We build reactors that grow gallium nitride on wafers. The wafer carrier turns inside the chamber, so its motion must pass through the base plate.
We need a water-cooled ferrofluidic rotary feedthrough with its own motor and encoder, hung below the base plate with its spindle up.

1. 200 a year, at a works cost of €7,000 or less.
2. Base plate: 40 mm thick with a 60 mm hole; flat underside with a recess 90 H7, 4 mm deep; three M12 screws 120° apart on a 150 mm circle, with our clamp plates (21 mm radially, 36 mm long, 6 mm thick).
3. Carrier: 6 kg, 0.12 kg m², up to 1,100 °C. Its bore tapers at 30° included, from 19 mm, over 15 mm. The narrow end sits 243 mm above the plate's underside. Seat run-out: 0.05 mm at most.
4. 1,200 rpm in work, 1,500 rpm at most, without end stops; working speed within 90 s. Spindle angle known at switch-on, to 0.1°.
5. Chamber: 0.001 to 900 mbar; hydrogen, nitrogen, ammonia, metal-organic vapour. Hold 1.5 bar difference when hot. Helium leakage under 1e-9 mbar l/s.
6. Deposits must stay off the seal. We supply 1 l/min of nitrogen through a 1/4 inch face-seal nut, 9/16-18.
7. Two water loops are available, 2 l/min each at 20 °C, 6 bar at most, with inhibitor and under 25 ppm chloride. Pressure drop up to 0.5 bar each. Tubes are 3/8 inch with 9/16-20 compression nuts.
8. Leaking water must run out where it is seen, and not reach chamber, bearings or motor.
9. Our servo drive gives 96 V, 12 A and 750 W, and reads BiSS-C at 5 V. Cables end in MIL-DTL-26482 bayonet plugs, shell 12, four and ten contacts.
10. Room below the plate: 210 mm circle, 480 mm long, then 500 mm free for service. Mass up to 35 kg.
11. Three years between overhauls. Wearing water seals must be changeable with the unit in place.

The designer's answer:

**What pulls on the shaft, and what heats it**

The forces are small. Air pushes the shaft into the vacuum over the seal's 48 mm diameter: 1,810 mm² x 0.1 N/mm² = 181 N up, against 60 N of carrier weight down. A carrier 0.025 mm off centre at 1,500 rpm pulls sideways with 6 kg x (157 rad/s)² x 0.000025 m = 3.7 N. Heat and run-out will shape the unit more than strength.

The carrier only rests on its taper. At a friction of 0.2 the taper passes 0.2 x 60 N x 7.5 mm / sin 15° = 0.35 N m. Working speed then takes 0.12 x 126 / 0.35 = 43 s, and at a friction of 0.1 about 87 s, too near the 90 s to rest on a guess: the friction must be measured hot. The taper does not wedge below a friction of tan 15° = 0.27, so the carrier lifts off, and in a crash it slips.

**Keeping 1,100 °C away from the fluid**

I want the ferrofluid below 80 °C. The spindle is molybdenum, which keeps enough strength at the carrier's temperature. Its stem is 19 mm thick over 115 mm. At about 110 W/m K and a drop of 1,000 K, the stem alone would pass 270 W; with the rest of the spindle in series I count on 250 W. Keeping the foot's 39 mm over all 225 mm would pass about 580 W.

Could a cooled housing take that heat through the seal? The teeth offer 24 x π x 48 x 0.4 = 1,450 mm². Across 0.1 mm of fluid at 0.15 W/m K, 250 W needs 115 K, which puts the shaft at 135 °C or more. So the shaft gets its own water. A standing tube, bore 5 mm, carries it up a 12.5 mm bore that ends 35 mm inside the spindle's foot, and it returns round the tube. At 2 l/min, 250 W warms it by 1.8 K. The step from shaft to water isn't worked out yet, nor is the drag's heat, up to 2.4 N m x 157 rad/s = 377 W; the 80 °C hangs on both. The second loop cools the housing and the poles.

The shaft itself is 17-4PH, because it must carry magnetic flux. Limiting molybdenum to the screwed-on spindle also saves money and lets the spindle be exchanged.

**Twelve teeth against the atmosphere**

Fourteen samarium-cobalt magnets, 12 x 5 mm, stand between two 430 stainless pole rings. The radial gap to the shaft is 0.1 mm. Each tooth holds about 0.2 bar, so six would give 1.2 bar and fail the 1.5 bar asked. I cut twelve a pole, 0.4 mm wide at 1.3 mm pitch: 2.4 bar. The room round the magnets is vented, so the first pole must hold this alone; the second returns the flux. With the shaft 0.04 mm off centre at 80 °C I estimate 1.9 bar.

An FFKM O-ring on the first pole's neck closes the way round it, since ammonia attacks FKM. Nitrogen enters a plenum before that pole and leaves through the 1 mm gap between the 39 mm shaft and the 41 mm throat.

**Bearings, and a tip far above them**

A bearing above the seal would steady the tip, but it would run in ammonia and heat. Both bearings therefore sit on the air side: sealed 7208 angular contact bearings, back to back, with 64 mm spacers between them. Their centres are 82 mm apart and the tip is 315 mm beyond the front one. If two P5 rings each run out 5 µm in opposite senses, the tip sees 5 x 397/82 + 5 x 315/82 = 43 µm. The spindle's pilot play, up to 0.026 mm, can add to that. Standard bearing sizes serve the cost aim; thin-section rings would save room that we don't need.

**Motor round the shaft**

A belt motor is cheaper to buy. An 80 mm frame for 750 W, even set against the slim 57 mm water union, reaches 28.5 + 80 = 108.5 mm from the axis, and the room ends at 105. So a frameless motor, 115 x 25 mm, sits round the shaft, its rotor on a keyed hub. I estimate 2.4 N m of drag; the motor gives 4.3 N m at 10.1 A, which at 1,500 rpm is 675 W at the shaft, with the motor's losses on top; the drag needs 377 W. An absolute 18-bit optical ring is screwed to the same hub. The shaft's tail stays free for water.

**The housing and its water**

The housing is turned from 316L bar. A welded water jacket would pull the bore out of round and call for more grinding afterwards. Instead, two 5 mm galleries are gun-drilled from the rear, with 4 mm cross holes to a groove round each pole. One 80 mm bore takes poles and bearings from behind, so they share one axis. Drilled mouths that an O-ring passes on its way in open into ramped undercuts, which spare it.

Outside, the barrel is 126 mm, and with its 1.5 mm root fillet it ends exactly where the clamp plates begin, at 64.5 mm radius. Behind it the housing narrows to 111 mm. Left at the rear land's 141 mm throughout, it would weigh 5 kg more and use up the whole mass allowance.

The motor housing's spigot clamps the stack of outer rings, spacers and poles with a nip of 0.01 mm, about 10 kN or 1.7 kN for each of its six M5 screws.

**The union**

A resin-impregnated carbon ring, pressed by a spring at about 30 N, runs on a silicon carbide seat. Three 8 mm holes drain leakage before it reaches the union's bearings. The union screws into the shaft's tail, where a 27 mm spanner holds the shaft. Body and elbow are brass investment castings: their side ports and bosses would waste much bar, and at 200 a year a wax tool is affordable. Hose adapters are turned from hexagon bar. Brass stays on the water and air side.

**Making and assembling**

Shaft, spindle, poles and spacers are turned and then ground where they locate; covers and purge fitting are turned and milled. Bearings, motor, encoder, magnets, sockets, O-rings and screws are bought.

1. Weld the purge fitting into the housing.
2. Slide in the poles with cage and magnets, then the pole spacer with its O-ring.
3. Build bearings, spacers and lock nut on the shaft, wet the teeth and slide it in.
4. Screw on the motor housing with its bonded stator; add key, hub and rotor, rear cover, encoder and collar nut.
5. Fit the end plate with its sockets, then side plate, plugs and pipes.
6. Screw in the union, then the spindle with its set screw.
7. Cover the throat and grind the carrier's taper, with the shaft turning in its own bearings.

**Check against the brief**

1. Cost: not costed; quotes are needed before release. Standard bearing sizes, little molybdenum, bar-turned parts and brass water fittings serve it.
2. Base plate: met but for the clamp plates. Register 89.97 mm, 3 mm high; slots take the three screws. The clamp plates have no play to the root fillet, so the barrel or the fillet must shrink. The spindle's set screw sits 52 mm up, clear of the plate.
3. Carrier seat: height met, 3 + 240 = 243 mm; taper met, 30° from 19 mm over 15 mm. Run-out to be tested. As assembled it could reach 43 + 26 = 69 µm, which is the price of keeping bearings out of the chamber. So the carrier's taper is ground last, on the finished unit with its throat covered and the shaft turning in its own bearings, which takes out their run-out, the pilot's play and the shoulders' errors together. What doesn't repeat from turn to turn stays: if that is 2 µm a bearing, the tip sees 2 x (397 + 315)/82 = 17 µm, and 33 µm remain for grinding errors and for what heat bends. Each seat is gauged after grinding. A spindle that is taken off or exchanged needs this again.
4. Speed and 90 s: to be tested; 43 s expected at a friction of 0.2, 87 s at 0.1. The critical speed, with 6 kg so far beyond the bearings, must be worked out first. End stops: none. Angle: met; the encoder ring can sit 0.01 mm off centre, which gives 0.02°. It is the spindle's angle; a carrier that slips loses its own.
5. 1.5 bar hot, and helium leakage: to be tested. A hot standstill is the case to measure, as turning no longer stirs the shaft's water. The fluid's resistance to ammonia is open too.
6. Deposits: to be tested. Purge nut: met, 9/16-18 male end.
7. Water: connections met, four 9/16-20 ends for 3/8 inch tube. Tightness at 6 bar and pressure drop to be tested; I expect about 0.2 bar a loop. The 430 poles depend on the inhibitor and low chloride.
8. Leaks: met. Three weep holes drain the pole O-rings. The third lies at the pole spacer, since water that passes the rearmost pole O-ring would otherwise reach the front bearing; an O-ring on the spacer closes the way below it. The two gallery rings at the motor housing sit above the motor and beside the rear bearing, so a groove 1 mm deep runs round each in the motor housing's face and opens at the rim. The union has its own drains.
9. Drive: connectors, BiSS-C at 5 V and 10.1 A of 12 A met. Torque, speed and input power to be tested; the 96 V winding is a variant its maker must confirm.
10. Room: met for the unit, 182 mm circle and 431 mm long; not shown for the return tube. Its adapter ends 59 mm from the axis, and nut and bend must be laid out in the 46 mm left. A purge fitting that points outward would leave only 11 mm for its nut and line, and a 1/4 inch tube bent at 14 mm radius takes 14 + 3 = 17 mm even without the nut. So the fitting is an elbow and points the line down along the housing, 82 mm from the axis. The line then steps out by 15 mm to pass the motor housing; two 45° bends do this in 27 mm of the 107 mm between fitting and motor housing. At 97 mm it clears the motor housing by 97 - 3.2 - 91 = 2.8 mm and reaches 100.2 mm of the 105. Mass: met, 30 kg of 35.
11. Three years: to be tested, once carbon wear, grease life and fluid loss are worked out. Seal change in place: met; the union comes off whole and its tube needs about 330 mm of travel, of 500 mm free.

design.py (build123d, millimetres) builds the pieces and their assembly, and ends with product, the parts list, where each made piece names the folder of its shop programs. Its other words: bodies: what moves as one, the first standing still; joins: how the copies of a body hold; joints: a tree, each at 0 in the pose drawn; after: joints that move first; holds_by: the pair that keeps a setting, or hand, or load; order: each copy with the way it comes from, and how far; show: about six seconds of the product at work; stands: false if it is held, hung or bolted down; mounted: what a wall, door or bench holds; part_of: the larger machine; carries: the load of its use; yearly: how many are made in a year; spec: the ratings, loads, sizes and flows of such a product; harnesses: wires and cables with their ends, holds and runs, cut to length; fills: oil, gas, sand, potting or vacuum in a vessel, not drawn. Part 1 of 2:

FILE: design.py
"""Water-cooled ferrofluid rotary feedthrough with motor, encoder and rotary union."""
from math import asin, cos, degrees, dist, radians, sin, sqrt, tan

from build123d import *

# Pieces are built about Z, which runs from the flange face to the union; angles count from the side plate.
# A profile is a list of (diameter, z) or (diameter, z, chamfer).

# Threads: major diameter, pitch
M2_5, M3, M4, M5, M6 = (2.5, 0.45), (3, 0.5), (4, 0.7), (5, 0.8), (6, 1)
CLEAR = {M2_5: 2.9, M3: 3.4, M4: 4.5, M5: 5.5}  # clearance holes, ISO 273
R_1_8, R_3_8, R_1_2 = (9.73, 0.907), (16.66, 1.337), (20.96, 1.814)  # pipe threads, ISO 7-1: taper R in parallel Rp
SCREWED_IN, WRENCHED = {R_1_8: 6, R_3_8: 8.5, R_1_2: 10.5}, 1.5  # in all, and of that past hand-tight
THREADED = {R_1_8: 8, R_3_8: 11, R_1_2: 14.5}  # gauge length and fitting allowance
TUBE_FITTING = (14.29, 1.27)  # 9/16-20 of a 3/8 inch compression fitting
FACE_SEAL = (14.29, 1.411)  # 9/16-18 of a 1/4 inch face seal
COLLAR_THREAD = (32, 2)
NOSE_THREAD, NUT_THREAD, TAIL_THREAD, TUBE_THREAD, PLUG_THREAD = (24, 1.5), (40, 1.5), (22, 1.5), (8, 0.75), (8, 1)

# Housing
FLANGE_D, FLANGE_T, ROOT_R = 180, 12, 1.5
BARREL_D, BARREL_END = 126, 63
WAIST_D, WAIST_START, WAIST_END = 111, 72, 134
LAND_D, LAND_START, HOUSING_L = 141, 152, 169
SLOT_R, SLOT_W, SLOT_ARC, SLOT_CHAMFER = 75, 16, 26, 0.4
SLOT_ANGLES = (-38, 64, 193)  # they take three screws 120 degrees apart, at -47, 73 and 193
REGISTER_D, REGISTER_H = 89.97, 3  # centres the unit in the reactor's 90 H7 recess
FLANGE_SEAL_D, FLANGE_GROOVE_W, FLANGE_GROOVE_H = 101, 5.4, 3  # stretches an O-ring 100 x 4, which so stays in
THROAT_D, PLENUM_D, PLENUM_Z, BORE_D = 41, 70.02, 1, 80.02
LEAD_IN, LEAD_IN_L = 1.6, 2  # a bore's mouth widens for the O-rings
UNDERCUT_D, UNDERCUT_RAMP = 81.2, 1.1  # the O-rings pass every drilled mouth untouched
WEEP_ANGLE, WEEP_D, WEEP_SLANT, WEEP_L = 150, 2, 15, 26  # water that passes an O-ring drains to the outside
PURGE_ANGLE, PURGE_Z, PURGE_R, PURGE_SEAT_D = 90, 38, 62, 17  # from its floor, the seat's rim rises at 45 degrees
PURGE_HOLE_D, PURGE_HOLE_L, PURGE_SLANT = 2.5, 45.6, 52  # from the fitting to the plenum
PURGE_SPOT_D, PURGE_SPOT_H = 4, 3  # spot face square to that drilling, under the fitting's foot
WATER_ANGLES = (0, 200)  # supply, return
GALLERY_R, GALLERY_D, GALLERY_L, CROSS_D = 49, 5, 150, 4
PLUG_L, PLUG_TAP, PLUG_SINK_D = 8, 11, 8.8  # DIN 906, in the return's cross holes
SEAT_D, SEAT_H = 12, 1.5  # recess for an O-ring 8 x 2
FLAT_R, PLATE_W, PLATE_T, PLATE_CORNER, PLATE_Z = 59.5, 40, 5, 2.5, 32.5
PLATE_SCREWS, PLATE_SINK_D, PLATE_SINK_H, PLATE_TAP = [(0, -15), (0, 15)], 7, 2, 6.5
BOLT_R, BOLT_ANGLES, BOLT_TAP = 64.5, range(40, 360, 60), 11

# Ferrofluid seal
SEAL_D, SEAL_GAP = 48, 0.1
TEETH, TOOTH_W, TOOTH_PITCH, TOOTH_H = 12, 0.4, 1.3, 0.7
POLE_D, POLE_L = 79.98, 16
POLE_NECK_D, POLE_NECK_BORE, POLE_NECK_L = 69.9, 60, 7  # the first pole's neck carries the vacuum seal, the second's takes a puller
NECK_GROOVE_D, NECK_GROOVE_Z = 67, -4.2
CHANNEL_D, CHANNEL_W = 72, 5
POLE_GROOVE_D, POLE_GROOVE_W, POLE_GROOVES = 77, 2.7, (2.8, POLE_L - 2.8)
MAGNETS, MAGNET_D, MAGNET_T, MAGNET_R = 14, 12, 5, 32.5
CAGE_D, CAGE_BORE, POCKET_D = 79.8, 50, MAGNET_D + 0.2
CAGE_T = MAGNET_T + 0.2  # the thickest magnet stays clear of the clamping force
CAGE_Z = PLATE_Z - CAGE_T / 2
POLE_Z = (CAGE_Z - POLE_L, CAGE_Z + CAGE_T)
CHANNEL_Z = [z + POLE_L / 2 for z in POLE_Z]
CROSS_HOLES = [(z - PLATE_Z, 0) for z in CHANNEL_Z]  # on the flat

# Bearings 7208 and shaft
BEARING_BORE, BEARING_D, BEARING_W, BALL_D = 40, 80, 18, 11.88
BEARING_Z = (63, 145)
NUT_Z = BEARING_Z[1] + BEARING_W
SPACER_Z = BEARING_Z[0] + BEARING_W
SPACER_L = BEARING_Z[1] - SPACER_Z
OUTER_SPACER = (79.9, 68, SPACER_L)  # outside, bore, length
INNER_SPACER = (50, 40.1, SPACER_L)
POLE_SPACER = (79.9, 72, BEARING_Z[0] - POLE_Z[1] - POLE_L)
SPACER_WEEP_Z = POLE_Z[1] + POLE_L + 2.5
SPACER_GROOVE_Z = 7.4  # from the spacer's front; its O-ring lies below the weep hole
NIP = 0.01  # of the spigot on the stack, about 10 kN; the pole spacer is ground to give it
JOURNAL_D, REAR_JOURNAL_D, HUB_SEAT_D = 40.01, 40, 34.98  # k5; js5, so that the warmed front bearing slides over it
SHAFT_WAIST_D, SPACER_LAND = 39.6, 3  # relieved between the journals
SPINDLE_Z, PILOT_D, PILOT_L, STUB_Z, NOSE_Z = -3, 28, 14, -44, -58
NOSE_D = PILOT_D - 0.01  # h6, in the spindle's H6 pilot; each is ground together with its shoulder
STUB_D, LOCK_Z, LOCK_R, LOCK_W = 20, -52, 9, 8  # flat for the spindle's set screw, above the reactor's base plate
CENTRE_D, TAIL_CENTRE_D = 5, 23  # 60 degree seats for grinding
WATER_BORE, WATER_BORE_END = 12.5, -38
KEY_W, KEY_H, KEY_L, KEY_Z, KEY_FLOOR = 10, 8, 32, 205, 12.5  # DIN 6885
# Shaft tail and spindle
THREAD_END, TAIL_D, TAIL_END, TAIL_TAP = 275, 29, 299, 29
TAIL_AF, TAIL_FLAT_W, TAIL_FLAT_Z = 26.9, 14, 283  # for a 27 spanner
SPINDLE_D, STEM_D, CONE_START, CONE_END, BLEND_R = 39, 19, 79.5, 110, 12
SPINDLE_L, TIP_L, TIP_ANGLE, HOLLOW_D, HOLLOW_L = 240, 15, 15, 5, 18  # the carrier's seat, too steep to wedge
TIP_D = STEM_D - 2 * TIP_L * tan(radians(TIP_ANGLE))
SOCKET_TAP, SOCKET_L, VENT_HOLE_Z, VENT_HOLE_D = 44, 60, 58, 2
SET_SCREW_Z, SET_SCREW_L = SPINDLE_Z - LOCK_Z, 10
HOOK_Z, HOOK_D, HOOK_L = 70, 4.2, 5  # for a pin spanner DIN 1810 B 40-42, tightened to 40 N m

# Motor housing and frameless motor 115 x 25
RING_D, RING_L = 182, 38
STATOR_D, STATOR_BORE, STACK_L, WINDING_H, AIR_GAP, ROTOR_BORE, ROTOR_L = 115, 87, 25, 6.5, 0.6, 72, 29
STATOR_SLOTS, ROTOR_POLES = 24, 28
RING_WALL, STACK_SEAT, SINK_D = 12, 20.5, 9.5
RING_GRIP, COVER_GRIP = 31, 26  # metal under the screws' heads
STACK_Z = HOUSING_L + STACK_SEAT
ROTOR_Z = STACK_Z - (ROTOR_L - STACK_L) / 2
HUB_LIP, HUB_BORE, HUB_END_D, KEYWAY_TOP = 3, 35.02, 62, 20.8
HUB_Z = ROTOR_Z - HUB_LIP
PIPE_R, PIPE_D, PIPE_BORE, PIPE_L = 73, 10.2, 5, 66
PIPE_IN, PIPE_TAP, PIPE_CONE = SCREWED_IN[R_1_8], 11, 12
LINK_SLANT, LINK_L = 43, 34  # drilling from gallery to pipe, steep enough for its tools to pass the spigot
LINK_SPOT_D, LINK_SPOT_H = 5.5, 3  # spot face square to that drilling, inside the gallery's O-ring
MOAT_D, MOAT_BORE, MOAT_W, MOAT_H = 14.4, 12.4, 3, 1  # drains the gallery's O-ring to the rim

# Rear cover, end plate, sockets, collar
COVER_D, COVER_L, END_T, NOTCH_W, NOTCH_R = 169, 32, 5.5, 18.5, 1.5
COVER_Z = HOUSING_L + RING_L
END_Z = COVER_Z + COVER_L
WEB_START, WEB_END, WEB_BORE, ROOM_D = 16.5, 19.5, 70, 122
GUARD_D, WINDOW_R, WINDOW_L, WINDOW_W = 74, 31, 38, 14  # wall that keeps the wires off the encoder ring
RIM_R, COVER_ANGLES, END_TAP, END_SINK_D = 76, range(55, 360, 90), 8.5, 9.2
LEAD_R, LEAD_HOLE_D, PHASE_ANGLE, SENSOR_ANGLE, EARTH_ANGLE = 49, 12, 202.5, 172.5, 5
PHASE_PLUG_ANGLE, SENSOR_PLUG_ANGLE = 255, 150
TIE_ANGLES, TIE_HOLE_D = (228, 85), 4.5  # bridges for cable ties
ENCODER_D, ENCODER_BORE, ENCODER_W, READ_GAP, READER_H, READER_L, READER_ANGLE = 64, 35, 10, 0.8, 15, 34, 38
READER_SCREWS = [(42, -12), (42, 12)]
SCALE_R, SCALE_ANGLES, SCALE_SINK, SCALE_TAP = 26.5, (60, 180, 300), 3.2, 7  # the ring's screws; their holes also take the hub's puller
ENCODER_Z = COVER_Z + WEB_END
SOCKET_R, SOCKET_ANGLES = 52, (-50, 130)  # power, signal
PAD_W, PAD_T, PAD_CORNER, PAD_BORE = 26.2, 8, 2.5, 18
SOCKET_PITCH, SOCKET_FLANGE, SOCKET_BACK, CONTACT_R = 20.6, 1.6, 7, 4.5  # MIL-DTL-26482, shell 12
COLLAR_D, COLLAR_L = 65, 24
COLLAR_FACE_D, COLLAR_LOCK_Z = 44, 16.5
RADIAL_GAP, AXIAL_GAP = 0.4, 0.5  # labyrinth round the collar and its slinger
END_BORE, SLINGER_D = COLLAR_D + 2 * RADIAL_GAP, WEB_BORE - 2 * RADIAL_GAP
COLLAR_Z = ENCODER_Z + ENCODER_W
SPANNER_HOLES, SPANNER_D, SPANNER_L = [(0, -25), (0, 25)], 5, 6

# Rotary union; z counts from the body's mouth
WASHER_T, ROTOR_AF, ROTOR_HEX, ROTOR_STUD = 1.5, 30, 15, 27.5
UNION_Z, UNION_D, UNION_BARREL, NECK_D, NECK_START, NECK_END, CAP_D, UNION_L = 316.5, 57, 47.5, 34, 59.5, 79.5, 24.5, 83.5
PORT_ANGLE, PORT_Z, BOSS_D, PORT_FACE, PORT_SPOT_D, PORT_TAP = 65, 63, 32, 26, 23, 13.5
DRAIN_Z, DRAIN_D, DRAIN_ANGLES = 36.5, 8, (0, 120, 240)
UNION_BEARING_D, UNION_BEARING_BORE, UNION_BEARING_W = 47, 25, 12  # 6005
CLIP_Z, CLIP_T, CLIP_GROOVE_D = 4, 1.75, 49.5  # DIN 472
ROTOR_CLIP_T, ROTOR_GROOVE_D = 1.2, 23.9  # DIN 471
UNION_BEARING_Z = (CLIP_Z + CLIP_T, CLIP_Z + CLIP_T + UNION_BEARING_W)
DRAIN_START = UNION_BEARING_Z[1] + UNION_BEARING_W
DRAIN_ROOM_D, DRAIN_END, THROUGH_D, PORT_HOLE_D = 41, 43.5, 13, 10
GUIDE_BORE, GLAND_Z, GLAND_D, GLAND_W = 17.1, 46, 19.5, 2
FACE_Z, FACE_D, FACE_BORE, FACE_T, FACE_PROUD, SEAT_GLAND_Z = 37, 17, 13, 7, 2, 32.7
CARBON_D, CARBON_L = 37, 14  # stem and fork engage while the spring is still free
SPRING_D, SPRING_WIRE, SPRING_L, SPRING_FREE = 16.4, 1.6, 11, 16
PIN_D, PIN_L, PIN_R, PIN_IN = 4, 16, 16, 6
UNION_ROTOR_Z = TAIL_END + WASHER_T
ELBOW_Z, ELBOW_SHANK, SHANK_D, ELBOW_THREAD_L, ELBOW_D, ELBOW_FACE, ELBOW_TAP = 420, 28.5, 15, 12, 22.5, 19.5, 11
CAP_TAP, TUBE_TAP, ELBOW_HOLE_D = 11, 10, 8
TUBE_BORE, TUBE_START, TUBE_IN, TUBE_TIP_D = 5, -30, 8, 7
GUIDE_Z, GUIDE_D, GUIDE_L, GUIDE_FLAT, GUIDE_LEAD = 2, 12.3, 10, 4.7, 1.2  # passes through the union with its tube
TUBE_L = ELBOW_Z - ELBOW_SHANK + TUBE_IN - TUBE_START
SMALL_AF, PIPE_ADAPTER_HEX, PIPE_ADAPTER_L, PIPE_ADAPTER_TAP = 16, 14.5, 27, 9
RETURN_ADAPTER, SUPPLY_ADAPTER = (R_1_2, 22, 21.5, 8.5), (R_3_8, 18, 16, 6.5)  # thread, across flats, stud, hexagon
ADAPTER_END, ADAPTER_BORE = 13.5, 7.1
PURGE_L, PURGE_BORE, SEAL_NOSE_D, BEAD_D, BEAD_H, BEAD_W = 23.7, 4.6, 12.2, 7.85, 0.4, 1.6  # face seal 1/4 male, from the elbow's corner
PURGE_THREAD = (PURGE_L - 13.2, PURGE_L - 4.8)
PURGE_RISE, PURGE_RISE_BORE = 20, 5  # from the foot to the line's axis, so that a torch reaches the weld
PURGE_BELL = 9  # the foot is hollow, so the weld goes right through its rim

UP = (Align.CENTER, Align.CENTER, Align.MIN)


def corners(profile):
    """The profile's points, with its chamfers cut."""
    points = []
    for k, (d, z, *cut) in enumerate(profile):
        if not cut:
            points.append((d, z))
            continue
        for d1, z1, *_ in (profile[k - 1], profile[(k + 1) % len(profile)]):
            share = cut[0] / dist((d / 2, z), (d1 / 2, z1))
            points.append((d + (d1 - d) * share, z + (z1 - z) * share))
    return points


def section(profile):
    with BuildSketch(Plane.XZ, mode=Mode.PRIVATE) as half:
        Polygon(*[(d / 2, z) for d, z in corners(profile)], align=None)
    return half.sketch


def band(outside, bore, start, end, *cut):
    return [(bore, start, *cut), (outside, start, *cut), (outside, end, *cut), (bore, end, *cut)]


def undercut(z, hole_d):
    """Profile of a shallow, ramped groove in the housing's bore, round a drilled mouth."""
    half = hole_d / 2 + 0.2
    return [(BORE_D, z + half + UNDERCUT_RAMP), (UNDERCUT_D, z + half), (UNDERCUT_D, z - half), (BORE_D, z - half - UNDERCUT_RAMP)]


def polar(r, angles):
    return [(r * cos(radians(a)), r * sin(radians(a))) for a in angles]


def radial(angle, r, z):
    """A place on the side, its Z pointing outward."""
    return Rot(0, 0, angle) * Pos(r, 0, z) * Rot(0, 90, 0)


def hole(d, depth):
    Cylinder(d / 2, depth, align=(Align.CENTER, Align.CENTER, Align.MAX), mode=Mode.SUBTRACT)


def cone_depth(d):
    """Of a 60 degree cone, from this diameter to its point."""
    return d / 2 / tan(radians(30))


def cone_hole(d):
    Cone(0, d / 2, cone_depth(d), align=(Align.CENTER, Align.CENTER, Align.MAX), mode=Mode.SUBTRACT)


def tap_drill(thread):
    return {R_1_8: 8.8, R_3_8: 15.25, R_1_2: 19}.get(thread, round(thread[0] - thread[1], 2))


def tap_room(thread):
    """Drilled depth under a blind thread."""
    return min(2.5 * thread[1], 3)


def taper(thread, z):
    """Major diameter of a male pipe thread, z from its small end."""
    return thread[0] + (z - SCREWED_IN[thread] + WRENCHED) / 16


def tapped(thread, depth):
    hole(thread[0], depth)
    hole(tap_drill(thread), depth + tap_room(thread))


def hexagon(across_flats):
    """Trims the piece to its hexagon bar."""
    with BuildSketch(mode=Mode.PRIVATE) as bar:
        RegularPolygon(across_flats / 2, 6, major_radius=False)
    extrude(bar.sketch, amount=100, both=True, mode=Mode.INTERSECT)


def hex_rows(across_flats, start, end):
    """Profile of a hexagon's blank, chamfered at 30 degrees."""
    inner, outer = across_flats - 0.4, 1.2 * across_flats
    rise = (outer - inner) / 2 * tan(radians(30))
    return [(inner, start), (outer, start + rise), (outer, end - rise), (inner, end)]


def fitting_rows(start, end):
    """The 3/8 inch compression end: relief, thread, ferrule cone and tube socket."""
    d = TUBE_FITTING[0]
    return [(12.4, start), (12.4, start + 2.5), (d, start + 2.5), (d, end, 0.8),
            (11.8, end), (9.6, end - 3), (9.6, end - 11), (ADAPTER_BORE, end - 11)]


def adapter_profile(thread, across_flats, stud, head):
    large = taper(thread, THREADED[thread])
    return [(ADAPTER_BORE, 0), (taper(thread, 0), 0, 1.2), (large, THREADED[thread]), (large, stud),
            *hex_rows(across_flats, stud, stud + head), *fitting_rows(stud + head, stud + head + ADAPTER_END)]


def make_ring(outside, bore, length, *cut):
    with BuildPart() as ring:
        revolve(section(band(outside, bore, 0, length, *cut)))
    return ring.part


HOUSING = [(THROAT_D, -REGISTER_H, 0.5), (REGISTER_D, -REGISTER_H, 0.8), (REGISTER_D, 0),
           (FLANGE_D, 0, 0.5), (FLANGE_D, FLANGE_T, 0.5), (BARREL_D, FLANGE_T), (BARREL_D, BARREL_END),
           (WAIST_D, WAIST_START), (WAIST_D, WAIST_END), (LAND_D, LAND_START), (LAND_D, HOUSING_L, 0.5),
           (BORE_D + LEAD_IN, HOUSING_L), (BORE_D, HOUSING_L - LEAD_IN_L), (BORE_D, POLE_Z[0]),
           (PLENUM_D + LEAD_IN, POLE_Z[0]), (PLENUM_D, POLE_Z[0] - LEAD_IN_L), (PLENUM_D, PLENUM_Z), (THROAT_D, PLENUM_Z)]
FLANGE_GROOVE = band(FLANGE_SEAL_D + 2 * FLANGE_GROOVE_W, FLANGE_SEAL_D, 0, FLANGE_GROOVE_H)
UNDERCUTS = [undercut(SPACER_WEEP_Z, WEEP_D), undercut(CHANNEL_Z[1], CROSS_D), undercut(PLATE_Z, WEEP_D), undercut(CHANNEL_Z[0], CROSS_D)]
PLUGS = [radial(WATER_ANGLES[1], BARREL_D / 2, z) for z in CHANNEL_Z]
WEEPS = [radial(WEEP_ANGLE, BORE_D / 2 - 1, z) * Rot(0, -slant, 0) * Pos(0, 0, WEEP_L)
         for z, slant in ((POLE_Z[0] - 0.3, WEEP_SLANT), (PLATE_Z, 0), (SPACER_WEEP_Z, 0))]  # from between vacuum seal and water seal; from the magnets; from the pole spacer
PURGE_HOLE = radial(PURGE_ANGLE, PURGE_R, PURGE_Z) * Rot(0, -PURGE_SLANT, 0)


def make_housing():
    with BuildPart() as housing:
        revolve(section(HOUSING))
        root = housing.edges().filter_by(GeomType.CIRCLE).filter_by_position(Axis.Z, FLANGE_T, FLANGE_T)
        fillet(root.sort_by(SortBy.RADIUS)[0], ROOT_R)
        for groove in (FLANGE_GROOVE, *UNDERCUTS):
            revolve(section(groove), mode=Mode.SUBTRACT)
        with BuildSketch():
            for angle in SLOT_ANGLES:
                SlotArc(Edge.make_circle(SLOT_R, start_angle=angle - SLOT_ARC / 2, end_angle=angle + SLOT_ARC / 2), SLOT_W)
        extrude(amount=FLANGE_T, mode=Mode.SUBTRACT)
        chamfer(housing.edges(Select.LAST).filter_by(GeomType.CIRCLE), SLOT_CHAMFER)
        with Locations((0, 0, HOUSING_L)):
            with Locations(*polar(BOLT_R, BOLT_ANGLES)):
                tapped(M5, BOLT_TAP)
            with Locations(*polar(GALLERY_R, WATER_ANGLES)):
                hole(SEAT_D, SEAT_H)
                hole(GALLERY_D, GALLERY_L)
        with Locations(radial(0, FLAT_R, FLANGE_T)):
            Box(WAIST_START, BARREL_D, 10, align=(Align.MAX, Align.CENTER, Align.MIN), mode=Mode.SUBTRACT)
        with Locations(radial(0, FLAT_R, PLATE_Z)), Locations(*PLATE_SCREWS):
            tapped(M3, PLATE_TAP)
        with Locations(*[radial(a, FLAT_R, z) for a in WATER_ANGLES for z in CHANNEL_Z]):
            hole(CROSS_D, FLAT_R - BORE_D / 2 + 1)
        with Locations(*PLUGS):
            tapped(PLUG_THREAD, PLUG_TAP)
            CounterSinkHole(PLUG_THREAD[0] / 2, PLUG_SINK_D / 2, PLUG_TAP, counter_sink_angle=90)
        with Locations(*WEEPS):
            hole(WEEP_D, WEEP_L)
        with Locations(radial(PURGE_ANGLE, PURGE_R, PURGE_Z)):
            Cone(PURGE_SEAT_D / 2, PURGE_SEAT_D / 2 + 2, 2, align=UP, mode=Mode.SUBTRACT)
        with Locations(PURGE_HOLE):
            CounterBoreHole(PURGE_HOLE_D / 2, PURGE_SPOT_D / 2, PURGE_SPOT_H, PURGE_HOLE_L)
    return housing.part


PURGE_FOOT = [(0, -PURGE_RISE), (12, -PURGE_RISE), (12, 1 - PURGE_RISE), (8, 3 - PURGE_RISE), (8, 0), (0, 0)]
PURGE_GLAND = [(0, 0), (SEAL_NOSE_D, 0), (SEAL_NOSE_D, PURGE_THREAD[0]), (FACE_SEAL[0], PURGE_THREAD[0]),
               (FACE_SEAL[0], PURGE_THREAD[1] - 0.6), (SEAL_NOSE_D, PURGE_THREAD[1]), (SEAL_NOSE_D, PURGE_L - BEAD_H),
               (0, PURGE_L - BEAD_H)]


def make_purge_fitting():
    with BuildPart() as fitting:
        with BuildSketch(Plane.XZ):  # corner, with flats for a spanner
            RectangleRounded(SMALL_AF, SMALL_AF, 1.5)
        extrude(amount=SMALL_AF / 2, both=True)
        revolve(section(PURGE_GLAND))
        revolve(section(PURGE_FOOT).rotate(Axis.Y, 90), Axis.X)
        with Locations((0, 0, PURGE_L)):
            hole(PURGE_BORE, PURGE_L)
        with Locations(radial(180, PURGE_RISE, 0)):
            CounterSinkHole(PURGE_RISE_BORE / 2, PURGE_BELL / 2, PURGE_RISE + 3, counter_sink_angle=90)
        with BuildSketch(Plane.XZ):  # sealing bead
            with BuildLine():
                foot = PURGE_L - BEAD_H
                bead = ThreePointArc(((BEAD_D - BEAD_W) / 2, foot), (BEAD_D / 2, PURGE_L), ((BEAD_D + BEAD_W) / 2, foot))
                Line(bead @ 1, bead @ 0)
            make_face()
        revolve()
    return fitting.part


def make_side_plate():
    with BuildPart() as plate:
        with BuildSketch():
            RectangleRounded(PLATE_W, PLATE_W, PLATE_CORNER)
        extrude(amount=PLATE_T)
        with Locations((0, 0, PLATE_T)), Locations(*PLATE_SCREWS):
            CounterBoreHole(CLEAR[M3] / 2, PLATE_SINK_D / 2, PLATE_SINK_H)
        with Locations((0, 0, SEAT_H)), Locations(*CROSS_HOLES):
            hole(SEAT_D, SEAT_H)
    return plate.part


POLE_BORE = SEAL_D + 2 * SEAL_GAP
POLE_RING = [(POLE_NECK_BORE, -POLE_NECK_L, 0.5), (POLE_NECK_D, -POLE_NECK_L, 0.5), (POLE_NECK_D, 0), (POLE_D, 0, 0.5),
             (POLE_D, POLE_L, 0.5), (POLE_BORE, POLE_L, 0.5), (POLE_BORE, 0, 0.5), (POLE_NECK_BORE, 0)]
NECK_GROOVE = (NECK_GROOVE_D, NECK_GROOVE_Z - POLE_GROOVE_W / 2, NECK_GROOVE_Z + POLE_GROOVE_W / 2)
POLE_CUTS = [(CHANNEL_D, (POLE_L - CHANNEL_W) / 2, (POLE_L + CHANNEL_W) / 2),
             *[(POLE_GROOVE_D, z - POLE_GROOVE_W / 2, z + POLE_GROOVE_W / 2) for z in POLE_GROOVES]]


def make_pole_ring():
    with BuildPart() as pole:
        revolve(section(POLE_RING))
        for root, start, end in (NECK_GROOVE, *POLE_CUTS):
            revolve(section(band(POLE_D + 1, root, start, end)), mode=Mode.SUBTRACT)
    return pole.part


MAGNET_CAGE = band(CAGE_D, CAGE_BORE, 0, CAGE_T, 0.3)


def make_magnet_cage():
    with BuildPart() as cage:
        revolve(section(MAGNET_CAGE))
        with PolarLocations(MAGNET_R, MAGNETS):
            Hole(POCKET_D / 2)
    return cage.part


SHAFT_WAIST = [(JOURNAL_D, SPACER_Z + SPACER_LAND), (SHAFT_WAIST_D, SPACER_Z + SPACER_LAND + 1),
               (SHAFT_WAIST_D, BEARING_Z[1] - SPACER_LAND - 1), (REAR_JOURNAL_D, BEARING_Z[1] - SPACER_LAND)]
NUT_SEAT = [(SHAFT_WAIST_D, NUT_Z - 1), (NUT_THREAD[0], NUT_Z), (NUT_THREAD[0], HUB_Z, 1)]  # the thread is 6g, so the bearings pass over it
SHAFT = [(0, NOSE_Z), (STUB_D, NOSE_Z, 0.8), (STUB_D, STUB_Z), (NOSE_THREAD[0], STUB_Z, 1.2),
         (NOSE_THREAD[0], SPINDLE_Z - PILOT_L), (NOSE_D, SPINDLE_Z - PILOT_L, 0.5),
         (NOSE_D, SPINDLE_Z), (SPINDLE_D, SPINDLE_Z, 0.3), (SPINDLE_D, POLE_Z[0] - 2), (SEAL_D, POLE_Z[0] - 2, 1),
         (SEAL_D, BEARING_Z[0], 0.3), (JOURNAL_D, BEARING_Z[0]), *SHAFT_WAIST,
         (REAR_JOURNAL_D, NUT_Z - 2), *NUT_SEAT,
         (HUB_SEAT_D, HUB_Z), (HUB_SEAT_D, COLLAR_Z - 1, 0.5), (COLLAR_THREAD[0], COLLAR_Z - 1), (COLLAR_THREAD[0], THREAD_END - 1.5),
         (TAIL_D, THREAD_END), (TAIL_D, TAIL_END, 0.5), (0, TAIL_END)]
RELIEFS = [(21.7, SPINDLE_Z - PILOT_L - 3, SPINDLE_Z - PILOT_L), (37.7, NUT_Z - 1, NUT_Z + 2), (29, COLLAR_Z - 1, COLLAR_Z + 3)]
TOOTH_BANDS = [z + (POLE_L - TEETH * TOOTH_PITCH - (TOOTH_PITCH - TOOTH_W)) / 2 for z in POLE_Z]  # where the first slot starts
FUNNEL_Z = TAIL_END - TAIL_TAP - tap_room(TAIL_THREAD)


def make_shaft():
    slots = [z + k * TOOTH_PITCH for z in TOOTH_BANDS for k in range(TEETH + 1)]
    with BuildPart() as shaft:
        revolve(section(SHAFT))
        for root, start, end in RELIEFS + [(SEAL_D - 2 * TOOTH_H, z, z + TOOTH_PITCH - TOOTH_W) for z in slots]:
            revolve(section(band(SEAL_D + 1, root, start, end)), mode=Mode.SUBTRACT)
        with Locations((0, 0, TAIL_END)):
            tapped(TAIL_THREAD, TAIL_TAP)
            hole(WATER_BORE, TAIL_END - WATER_BORE_END)
            cone_hole(TAIL_CENTRE_D)
        with Locations((0, 0, FUNNEL_Z)):  # leads the tube guide into the water bore
            cone_hole(tap_drill(TAIL_THREAD))
        with Locations(Pos(0, 0, NOSE_Z) * Rot(180, 0, 0)):
            cone_hole(CENTRE_D)
        with Locations(radial(180, LOCK_R, LOCK_Z)):
            Box(LOCK_W, STUB_D, 5, align=UP, mode=Mode.SUBTRACT)
        with BuildSketch(radial(0, KEY_FLOOR, KEY_Z)):
            SlotOverall(KEY_L, KEY_W)
        extrude(amount=KEY_H, mode=Mode.SUBTRACT)
        with Locations(*[radial(a, TAIL_AF / 2, TAIL_FLAT_Z) for a in (0, 180)]):
            Box(TAIL_FLAT_W, TAIL_D, 5, align=UP, mode=Mode.SUBTRACT)
    return shaft.part


SPINDLE = [(PILOT_D, 0, 0.8), (SPINDLE_D, 0, 0.3), (SPINDLE_D, CONE_START), (STEM_D, CONE_END), (STEM_D, SPINDLE_L - TIP_L),
           (TIP_D, SPINDLE_L, 0.8),
           (HOLLOW_D, SPINDLE_L, 1), (HOLLOW_D, SPINDLE_L - HOLLOW_L), (0, SPINDLE_L - HOLLOW_L),
           (0, SOCKET_L), (tap_drill(NOSE_THREAD), SOCKET_L), (tap_drill(NOSE_THREAD), SOCKET_TAP),
           (NOSE_THREAD[0], SOCKET_TAP), (NOSE_THREAD[0], PILOT_L + 1), (PILOT_D, PILOT_L + 1)]


def make_spindle():
    with BuildPart() as spindle:
        revolve(section(SPINDLE))
        fillet(spindle.edges().filter_by(GeomType.CIRCLE).filter_by_position(Axis.Z, CONE_END, CONE_END), BLEND_R)
        for d, z in ((M6[0], SET_SCREW_Z), (VENT_HOLE_D, VENT_HOLE_Z)):
            with Locations(radial(0, SPINDLE_D / 2, z)):
                Hole(d / 2, SPINDLE_D / 2)
        with Locations(radial(0, SPINDLE_D / 2, HOOK_Z)):
            hole(HOOK_D, HOOK_L)
    return spindle.part


SPIGOT = NUT_Z - NIP - HOUSING_L
MOTOR_HOUSING = [(POLE_SPACER[1], SPIGOT, 0.3), (POLE_D, SPIGOT, 0.5), (POLE_D, 0),  # spigot and bearing retainer
                 (RING_D, 0, 0.8), (RING_D, RING_L, 0.8), (STATOR_D + 0.06, RING_L, 0.5), (STATOR_D + 0.06, STACK_SEAT),
                 (STATOR_D - 2, STACK_SEAT), (STATOR_D - 2, RING_WALL, 3), (POLE_SPACER[1], RING_WALL, 0.5)]
LINKS = [Rot(0, 0, a) * Pos(GALLERY_R, 0) * Rot(0, 180 + LINK_SLANT, 0) for a in WATER_ANGLES]


def make_motor_housing():
    with BuildPart() as ring:
        revolve(section(MOTOR_HOUSING))
        with BuildSketch(), Locations(*[Rot(0, 0, a) * Pos(GALLERY_R, 0) for a in WATER_ANGLES]):
            Rectangle(RING_D, MOAT_W, align=(Align.MIN, Align.CENTER))
            Circle(MOAT_D / 2)
            Circle(MOAT_BORE / 2, mode=Mode.SUBTRACT)
        extrude(amount=MOAT_H, mode=Mode.SUBTRACT)
        with Locations((0, 0, RING_L)):
            with Locations(*polar(BOLT_R, BOLT_ANGLES)):
                CounterBoreHole(CLEAR[M5] / 2, SINK_D / 2, RING_L - RING_GRIP)
            with Locations(*polar(RIM_R, COVER_ANGLES)):
                tapped(M5, BOLT_TAP)
            with Locations(*polar(PIPE_R, WATER_ANGLES)):
                tapped(R_1_8, PIPE_TAP)
                hole(tap_drill(R_1_8), PIPE_TAP + GALLERY_D)
        with Locations(*LINKS):
            CounterBoreHole(GALLERY_D / 2, LINK_SPOT_D / 2, LINK_SPOT_H, LINK_L)
    return ring.part


NOTCH_MOUTH = sqrt((COVER_D / 2) ** 2 - (NOTCH_W / 2 + NOTCH_R) ** 2) + 0.05  # just outside the rim


def notches():
    """Room for the two water pipes, with rounded lips."""
    with BuildSketch(mode=Mode.PRIVATE) as notch:
        with Locations((PIPE_R + NOTCH_W / 2, 0)):
            SlotCenterToCenter(NOTCH_W, NOTCH_W)
        with Locations((NOTCH_MOUTH + NOTCH_W, 0)):
            Rectangle(2 * NOTCH_W, 2 * NOTCH_W)
        fillet(notch.vertices().filter_by_position(Axis.X, NOTCH_MOUTH - 1, NOTCH_MOUTH + 1), NOTCH_R)
    for angle in WATER_ANGLES:
        extrude(notch.sketch.rotate(Axis.Z, angle), amount=COVER_L, mode=Mode.SUBTRACT)


REAR_COVER = [(STATOR_D + 0.1, 0, 0.5), (COVER_D, 0, 0.5), (COVER_D, COVER_L, 0.3), (ROOM_D, COVER_L), (ROOM_D, WEB_END),
              (GUARD_D, WEB_END), (GUARD_D, COVER_L), (WEB_BORE, COVER_L), (WEB_BORE, WEB_START), (STATOR_D + 0.1, WEB_START)]
WEB_SCREWS = [tuple(Vector(p).rotate(Axis.Z, READER_ANGLE))[:2] for p in READER_SCREWS] + polar(LEAD_R, [EARTH_ANGLE])
TIE_HOLES = polar(LEAD_R - TIE_HOLE_D, TIE_ANGLES) + polar(LEAD_R + TIE_HOLE_D, TIE_ANGLES)


def make_rear_cover():
    with BuildPart() as cover:
        revolve(section(REAR_COVER))
        with BuildSketch(Plane.XY.offset(WEB_END)), Locations(Rot(0, 0, READER_ANGLE) * Pos(WINDOW_R, 0)):  # window for the readhead
            SlotOverall(WINDOW_L, WINDOW_W, rotation=90)
        extrude(amount=COVER_L, mode=Mode.SUBTRACT)
        notches()
        with Locations((0, 0, COVER_L)):
            with Locations(*polar(RIM_R, COVER_ANGLES)):
                CounterBoreHole(CLEAR[M5] / 2, SINK_D / 2, COVER_L - COVER_GRIP)
            with Locations(*polar(RIM_R, BOLT_ANGLES)):
                tapped(M4, END_TAP)
        with Locations((0, 0, WEB_END)):
            with Locations(*polar(LEAD_R, (PHASE_ANGLE, SENSOR_ANGLE))):
                Hole(LEAD_HOLE_D / 2)
            with Locations(*WEB_SCREWS):
                Hole(M3[0] / 2)
            with Locations(*TIE_HOLES):
                Hole(TIE_HOLE_D / 2)
    return cover.part


SOCKETS = [Rot(0, 0, a) * Pos(SOCKET_R, 0) for a in SOCKET_ANGLES]
SOCKET_SCREWS = [(x * SOCKET_PITCH / 2, y * SOCKET_PITCH / 2) for x in (-1, 1) for y in (-1, 1)]
END_PLATE = band(COVER_D, END_BORE, 0, END_T, 0.3)


def make_end_plate():
    with BuildPart() as plate:
        revolve(section(END_PLATE))
        notches()
        with Locations((0, 0, END_T)), Locations(*polar(RIM_R, BOLT_ANGLES)):
            CounterSinkHole(CLEAR[M4] / 2, END_SINK_D / 2, counter_sink_angle=90)
        with Locations(*SOCKETS):
            Hole(PAD_BORE / 2)
            with Locations(*SOCKET_SCREWS):
                Hole(M2_5[0] / 2)
    return plate.part


def make_socket_pad():
    with BuildPart() as pad:
        with BuildSketch():
            RectangleRounded(PAD_W, PAD_W, PAD_CORNER)
        extrude(amount=PAD_T)
        Hole(PAD_BORE / 2)
        with Locations(*SOCKET_SCREWS):
            Hole(CLEAR[M2_5] / 2)
    return pad.part


HUB_L = ENCODER_Z - HUB_Z
ROTOR_HUB = [(HUB_BORE, 0, 0.5), (ROTOR_BORE + 4, 0, 0.5), (ROTOR_BORE + 4, HUB_LIP), (ROTOR_BORE - 0.04, HUB_LIP),
             (ROTOR_BORE - 0.04, HUB_LIP + ROTOR_L, 0.5), (HUB_END_D, HUB_LIP + ROTOR_L), (HUB_END_D, HUB_L, 0.5), (HUB_BORE, HUB_L, 0.5)]


def make_rotor_hub():
    with BuildPart() as hub:
        revolve(section(ROTOR_HUB))
        Box(KEYWAY_TOP, KEY_W, HUB_L, align=(Align.MIN, Align.CENTER, Align.MIN), mode=Mode.SUBTRACT)
        with Locations((0, 0, HUB_L)), Locations(*polar(SCALE_R, SCALE_ANGLES)):
            tapped(M3, SCALE_TAP)
    return hub.part


SLINGER_END = END_Z - COLLAR_Z - AXIAL_GAP
COLLAR_NUT = [(COLLAR_THREAD[0], 0), (COLLAR_FACE_D, 0), (COLLAR_FACE_D + 2 * AXIAL_GAP, AXIAL_GAP), (SLINGER_D, AXIAL_GAP, 0.2),
              (SLINGER_D, SLINGER_END, 0.2), (COLLAR_D, SLINGER_END), (COLLAR_D, COLLAR_L, 0.5), (COLLAR_THREAD[0], COLLAR_L)]
COLLAR_LOCK = radial(180, COLLAR_D / 2, COLLAR_LOCK_Z)
COLLAR_WALL = (COLLAR_D - COLLAR_THREAD[0]) / 2


def make_collar_nut():
    with BuildPart() as nut:
        revolve(section(COLLAR_NUT))
        with Locations((0, 0, COLLAR_L)), Locations(*SPANNER_HOLES):
            hole(SPANNER_D, SPANNER_L)
        with Locations(COLLAR_LOCK):
            hole(M6[0], COLLAR_D / 2)
    return nut.part


PIPE_ADAPTER = [(ADAPTER_BORE, 0), *hex_rows(SMALL_AF, 0, PIPE_ADAPTER_HEX), *fitting_rows(PIPE_ADAPTER_HEX, PIPE_ADAPTER_L)]


def make_pipe_adapter():
    with BuildPart() as adapter:
        revolve(section(PIPE_ADAPTER))
        hexagon(SMALL_AF)
        with Locations(Rot(180, 0, 0)):
            tapped(R_1_8, PIPE_ADAPTER_TAP)
    return adapter.part


def make_hose_adapter(thread, across_flats, stud, head):
    with BuildPart() as adapter:
        revolve(section(adapter_profile(thread, across_flats, stud, head)))
        hexagon(across_flats)
    return adapter.part


MOUTH = UNION_Z - UNION_ROTOR_Z  # the body's mouth, from the rotor's sealing shoulder
ROTOR_END, SEAT_FLOOR = MOUTH + FACE_Z - FACE_PROUD, MOUTH + FACE_Z - FACE_T
UNION_ROTOR = [(FACE_BORE, -ROTOR_STUD), (TAIL_THREAD[0], -ROTOR_STUD, 1.2), (TAIL_THREAD[0], 0), *hex_rows(ROTOR_AF, 0, ROTOR_HEX),
               (29, ROTOR_HEX), (29, MOUTH + UNION_BEARING_Z[0]), (UNION_BEARING_BORE + 0.01, MOUTH + UNION_BEARING_Z[0]),
               (UNION_BEARING_BORE + 0.01, ROTOR_END, 0.8), (GUIDE_BORE, ROTOR_END, 0.3), (GUIDE_BORE, SEAT_FLOOR), (FACE_BORE, SEAT_FLOOR)]
SEAT_GLAND = (MOUTH + SEAT_GLAND_Z - GLAND_W / 2, MOUTH + SEAT_GLAND_Z + GLAND_W / 2)  # its O-ring seals and drives the seat
ROTOR_GROOVES = [(19.7, -WASHER_T - 2.5, -WASHER_T), (ROTOR_GROOVE_D, MOUTH + DRAIN_START, MOUTH + DRAIN_START + ROTOR_CLIP_T + 0.1)]


def make_union_rotor():
    with BuildPart() as rotor:
        revolve(section(UNION_ROTOR))
        hexagon(ROTOR_AF)
        for root, start, end in ROTOR_GROOVES:
            revolve(section(band(ROTOR_AF, root, start, end)), mode=Mode.SUBTRACT)
        revolve(section(band(GLAND_D, 0, *SEAT_GLAND)), mode=Mode.SUBTRACT)
    return rotor.part


def union_casting(stock=0):
    """The body's outside; stock lies on the barrel and both ends."""
    with BuildPart() as body:
        with BuildSketch(radial(0, 0, PORT_Z)):
            Circle(BOSS_D / 2)
        extrude(amount=UNION_D)
        Cylinder(UNION_D / 2 + stock, 2 * UNION_L, rotation=(0, 0, 180), mode=Mode.INTERSECT)
        outline = section([(0, -stock), (UNION_D + 2 * stock, -stock), (UNION_D + 2 * stock, UNION_BARREL - stock),
                           (NECK_D, NECK_START), (NECK_D, NECK_END), (CAP_D, NECK_END), (CAP_D, UNION_L + stock), (0, UNION_L + stock)]).face()
        revolve(outline.fillet_2d(4, [outline.vertices().sort_by_distance((NECK_D / 2, 0, NECK_END))[0]]))
        with BuildSketch(Plane.XZ):  # lug opposite the port
            with Locations((-15, 55)):
                RectangleRounded(19, 29, 7)
        extrude(amount=4, both=True)
    return body.part


UNION_BORE = [(UNION_BEARING_D + 2, 0), (UNION_BEARING_D + 0.02, 1), (UNION_BEARING_D + 0.02, DRAIN_START), (DRAIN_ROOM_D, DRAIN_START),
              (DRAIN_ROOM_D, DRAIN_END), (GUIDE_BORE, DRAIN_END, 0.4), (GUIDE_BORE, FACE_Z + CARBON_L + SPRING_L), (THROUGH_D, FACE_Z + CARBON_L + SPRING_L)]
UNION_GROOVES = [(CLIP_GROOVE_D, CLIP_Z - 0.1, CLIP_Z + CLIP_T), (GLAND_D, GLAND_Z - GLAND_W / 2, GLAND_Z + GLAND_W / 2)]
UNION_CHAMFER = 1.2


def make_union_body():
    with BuildPart() as body:
        add(union_casting())
        ends = body.edges().filter_by(GeomType.CIRCLE).sort_by(Axis.Z)
        chamfer([ends[0], ends[-1]], UNION_CHAMFER)
        revolve(section([(0, 0), *UNION_BORE, (THROUGH_D, UNION_L), (0, UNION_L)]), mode=Mode.SUBTRACT)
        for root, start, end in UNION_GROOVES:
            revolve(section(band(root, 0, start, end)), mode=Mode.SUBTRACT)
        with Locations((0, 0, UNION_L)):
            tapped(R_3_8, CAP_TAP)
        with Locations(radial(0, UNION_D, PORT_Z)):
            hole(PORT_SPOT_D, UNION_D - PORT_FACE)
        with Locations(radial(0, PORT_FACE, PORT_Z)):
            tapped(R_1_2, PORT_TAP)
            hole(PORT_HOLE_D, PORT_FACE)
        with Locations(*[radial(a, UNION_D / 2, DRAIN_Z) for a in DRAIN_ANGLES]):
            Hole(DRAIN_D / 2, 10)
        with Locations(Pos(-PIN_R, 0, DRAIN_END) * Rot(180, 0, 0)):
            hole(PIN_D - 0.02, PIN_IN)
            hole(PIN_D - 0.2, PIN_IN + 1)
    return body.part


def elbow_casting(stock=0):
    """The elbow's outside, about the crossing of its two passages; stock lies on the thread and both ends."""
    small, large = (taper(R_3_8, z) + 2 * stock for z in (0, ELBOW_THREAD_L))
    thread_end = ELBOW_THREAD_L - ELBOW_SHANK
    with BuildPart() as elbow:
        shank = section([(0, -ELBOW_SHANK - stock), (small, -ELBOW_SHANK - stock, 1), (large, thread_end), (SHANK_D, thread_end + 0.8),
                         (SHANK_D, 9), (0, 9)]).face()
        revolve(shank.fillet_2d(6, [shank.vertices().sort_by_distance((SHANK_D / 2, 0, 9))[0]]))
        barrel = section([(0, -2), (12, -2), (ELBOW_D, 5.5), (ELBOW_D, ELBOW_FACE + stock), (0, ELBOW_FACE + stock)])
        revolve(barrel.rotate(Axis.Y, 90), Axis.X)
        with BuildSketch(Plane.XZ):  # spanner pads
            RectangleRounded(10, 10, 1)
        extrude(amount=10, both=True)
        with BuildSketch(radial(180, 0, -11)):  # boss on the shank
            Circle(4.5)
        extrude(amount=11.5)
        fillet(elbow.faces().sort_by(Axis.X)[0].edges(), 2)
    return elbow.part


def make_elbow():
    with BuildPart() as elbow:
        add(elbow_casting())
        with Locations(radial(0, ELBOW_FACE, 0)):
            tapped(R_3_8, ELBOW_TAP)
            hole(ELBOW_HOLE_D, ELBOW_FACE + 1)
        with Locations(Pos(0, 0, -ELBOW_SHANK) * Rot(180, 0, 0)):
            hole(TUBE_THREAD[0], TUBE_TAP)
            hole(tap_drill(TUBE_THREAD), ELBOW_SHANK)
    return elbow.part


CARBON_SEAL = [(FACE_BORE, 0), (FACE_D, 0), (FACE_D, 2), (CARBON_D, 2), (CARBON_D, 5), (GUIDE_BORE - 0.1, 5),
               (GUIDE_BORE - 0.1, CARBON_L, 0.4), (FACE_BORE, CARBON_L)]
FORK_W = PIN_D + 0.4


def make_carbon_seal():
    with BuildPart() as seal:
        revolve(section(CARBON_SEAL))
        with BuildSketch(), Locations((-PIN_R - FORK_W / 2, 0)):
            SlotCenterToCenter(FORK_W, FORK_W)
        extrude(amount=CARBON_L, mode=Mode.SUBTRACT)
    return seal.part


GUIDE_HOLE = TUBE_TIP_D - 0.1
TUBE_GUIDE = [(GUIDE_HOLE, 0), (GUIDE_D, 0, GUIDE_LEAD), (GUIDE_D, GUIDE_L, GUIDE_LEAD), (GUIDE_HOLE, GUIDE_L, 0.2)]


def make_tube_guide():
    with BuildPart() as guide:
        revolve(section(TUBE_GUIDE))
        with BuildSketch():
            RegularPolygon(GUIDE_FLAT, 3, major_radius=False)  # the water passes the flats
        extrude(amount=GUIDE_L, mode=Mode.INTERSECT)
    return guide.part


def make_pole_spacer():
    with BuildPart() as spacer:
        add(make_ring(*POLE_SPACER, 0.3))
        groove = (SPACER_GROOVE_Z - POLE_GROOVE_W / 2, SPACER_GROOVE_Z + POLE_GROOVE_W / 2)
        revolve(section(band(POLE_D + 1, POLE_GROOVE_D, *groove)), mode=Mode.SUBTRACT)
    return spacer.part


def make_outer_spacer():
    return make_ring(*OUTER_SPACER, 0.3)


def make_inner_spacer():
    return make_ring(*INNER_SPACER, 0.3)


WATER_PIPE = [(PIPE_BORE, 0), (taper(R_1_8, 0), 0, 0.7), (PIPE_D, PIPE_CONE),
              (PIPE_D, PIPE_L - PIPE_CONE), (taper(R_1_8, 0), PIPE_L, 0.7), (PIPE_BORE, PIPE_L)]
INNER_TUBE = [(TUBE_BORE, 0), (TUBE_TIP_D, 0, 0.5), (TUBE_TIP_D, GUIDE_Z + GUIDE_L), (TUBE_THREAD[0], GUIDE_Z + GUIDE_L),
              (TUBE_THREAD[0], TUBE_L, 0.6), (TUBE_BORE, TUBE_L)]
SEAL_SEAT = [(FACE_BORE, 0), (FACE_D, 0, 0.5), (FACE_D, FACE_T), (FACE_BORE, FACE_T)]


def make_water_pipe():
    with BuildPart() as pipe:
        revolve(section(WATER_PIPE))
    return pipe.part


def make_inner_tube():
    with BuildPart() as tube:
        revolve(section(INNER_TUBE))
    return tube.part


def make_seal_seat():
    with BuildPart() as seat:
        revolve(section(SEAL_SEAT))
    return seat.part


def make_seal_spring():
    return make_ring(SPRING_D, SPRING_D - 2 * SPRING_WIRE, SPRING_L)


def make_return_adapter():
    return make_hose_adapter(*RETURN_ADAPTER)


def make_supply_adapter():
    return make_hose_adapter(*SUPPLY_ADAPTER)


# Bought parts
BALL_CIRCLE = (BEARING_BORE + BEARING_D) / 2
INNER_LAND = BALL_CIRCLE - 0.6 * BALL_D


def make_bearing_outer():
    back, front = BALL_CIRCLE + 0.4 * BALL_D, BALL_CIRCLE + 0.94 * BALL_D
    with BuildPart() as ring:
        revolve(section([(back, 0), (BEARING_D, 0, 1.1), (BEARING_D, BEARING_W, 1.1), (front, BEARING_W),
                         (front, BEARING_W / 2), (back, BEARING_W / 2)]))
        with Locations((0, 0, BEARING_W / 2)):
            Torus(BALL_CIRCLE / 2, 0.52 * BALL_D, mode=Mode.SUBTRACT)
        for z in (0.3, BEARING_W - 0.9):  # the seals that keep the grease in
            revolve(section(band(front + 1, INNER_LAND + 0.5, z, z + 0.6)))
    return ring.part


def make_bearing_inner():
    with BuildPart() as ring:
        revolve(section([(BEARING_BORE, 0, 1.1), (INNER_LAND, 0), (INNER_LAND, BEARING_W), (BEARING_BORE, BEARING_W, 1.1)]))
        revolve(section(band(BALL_CIRCLE + 2.85, BALL_CIRCLE - 2.85, 1.25, BEARING_W - 1.25)))  # cage
        with Locations((0, 0, BEARING_W / 2)), PolarLocations(BALL_CIRCLE / 2, 13):
            Sphere(BALL_D / 2)
    return ring.part


def make_lock_nut():
    with BuildPart() as nut:
        revolve(section([(NUT_THREAD[0], 0), (58, 0, 3), (58, 14), (NUT_THREAD[0], 14)]))
        with PolarLocations(29, 3, 60):
            Box(5, 6, 28, mode=Mode.SUBTRACT)
        with Locations(*[radial(a, 29, 8) for a in (0, 120, 240)]):  # locking screws
            Hole(3, 1)
            Hole(1.5, 2)
    return nut.part


def make_motor_stator():
    with BuildPart() as stack:
        revolve(section(band(STATOR_D, STATOR_BORE, 0, STACK_L)))
        with PolarLocations(STATOR_BORE / 2, STATOR_SLOTS):
            Box(2.4, 1.2, STACK_L, align=UP, mode=Mode.SUBTRACT)
    return stack.part

def make_motor_windings():
    outer, inner = STATOR_D - 5.6, STATOR_BORE + 2.6
    with BuildPart() as windings:
        for face, top in ((0, -WINDING_H), (STACK_L, STACK_L + WINDING_H)):
            revolve(section([(inner, face), (outer, face), (outer, top, 0.3 * WINDING_H), (inner, top, 0.3 * WINDING_H)]))
            with Locations((0, 0, top)), PolarLocations((outer + inner) / 4, STATOR_SLOTS):
                Box(12, 1.27, 1.5 * WINDING_H, mode=Mode.SUBTRACT)  # between the coils
    return windings.part


def make_motor_rotor():
    outer = STATOR_BORE - 2 * AIR_GAP
    with BuildPart() as rotor:
        revolve(section(band(outer, ROTOR_BORE, (STACK_L - ROTOR_L) / 2, (STACK_L + ROTOR_L) / 2)))
        with Locations((0, 0, STACK_L / 2)), PolarLocations(outer / 2, ROTOR_POLES):
            Box(7.6, 0.5, ROTOR_L, mode=Mode.SUBTRACT)  # between the magnets
    return rotor.part


def make_key():
    with BuildPart() as key:
        with BuildSketch():
            SlotOverall(KEY_L, KEY_W)
        extrude(amount=KEY_H)
    return key.part


def make_encoder_ring():
    with BuildPart() as ring:
        revolve(section(band(ENCODER_D, ENCODER_BORE, 0, ENCODER_W, 0.3)))
        with Locations((0, 0, ENCODER_W)), Locations(*polar(SCALE_R, SCALE_ANGLES)):
            CounterBoreHole(CLEAR[M3] / 2, 3, SCALE_SINK)
    return ring.part


READER_R, READER_SINK = (ENCODER_D + READER_H) / 2 + READ_GAP, 3


def make_readhead():
    with BuildPart() as head:
        with BuildSketch(), Locations((READER_R, 0)):
            RectangleRounded(READER_H, READER_L, 1.5)
        extrude(amount=ENCODER_W)
        with Locations((0, 0, ENCODER_W)), Locations(*READER_SCREWS):
            CounterBoreHole(CLEAR[M3] / 2, 3, READER_SINK)
    return head.part


def make_socket(contacts, pin_d):
    with BuildPart() as socket:
        with BuildSketch():
            RectangleRounded(PAD_W, PAD_W, PAD_CORNER)
        extrude(amount=SOCKET_FLANGE)
        revolve(section([(0, -SOCKET_BACK), (17, -SOCKET_BACK), (17, 0), (19.05, 0), (19.05, 12.5, 0.4), (16, 12.5), (16, 3), (0, 3)]))
        with Locations(*[radial(a, 9, 10) for a in (-30, 90, 210)]):  # bayonet pins
            Cylinder(1, 2, align=UP)
        with Locations((0, 0, 3)), PolarLocations(CONTACT_R, contacts):  # all on one circle
            Cylinder(pin_d / 2, 6, align=UP)
        with Locations(*SOCKET_SCREWS):
            Hole(1.5)
    return socket.part
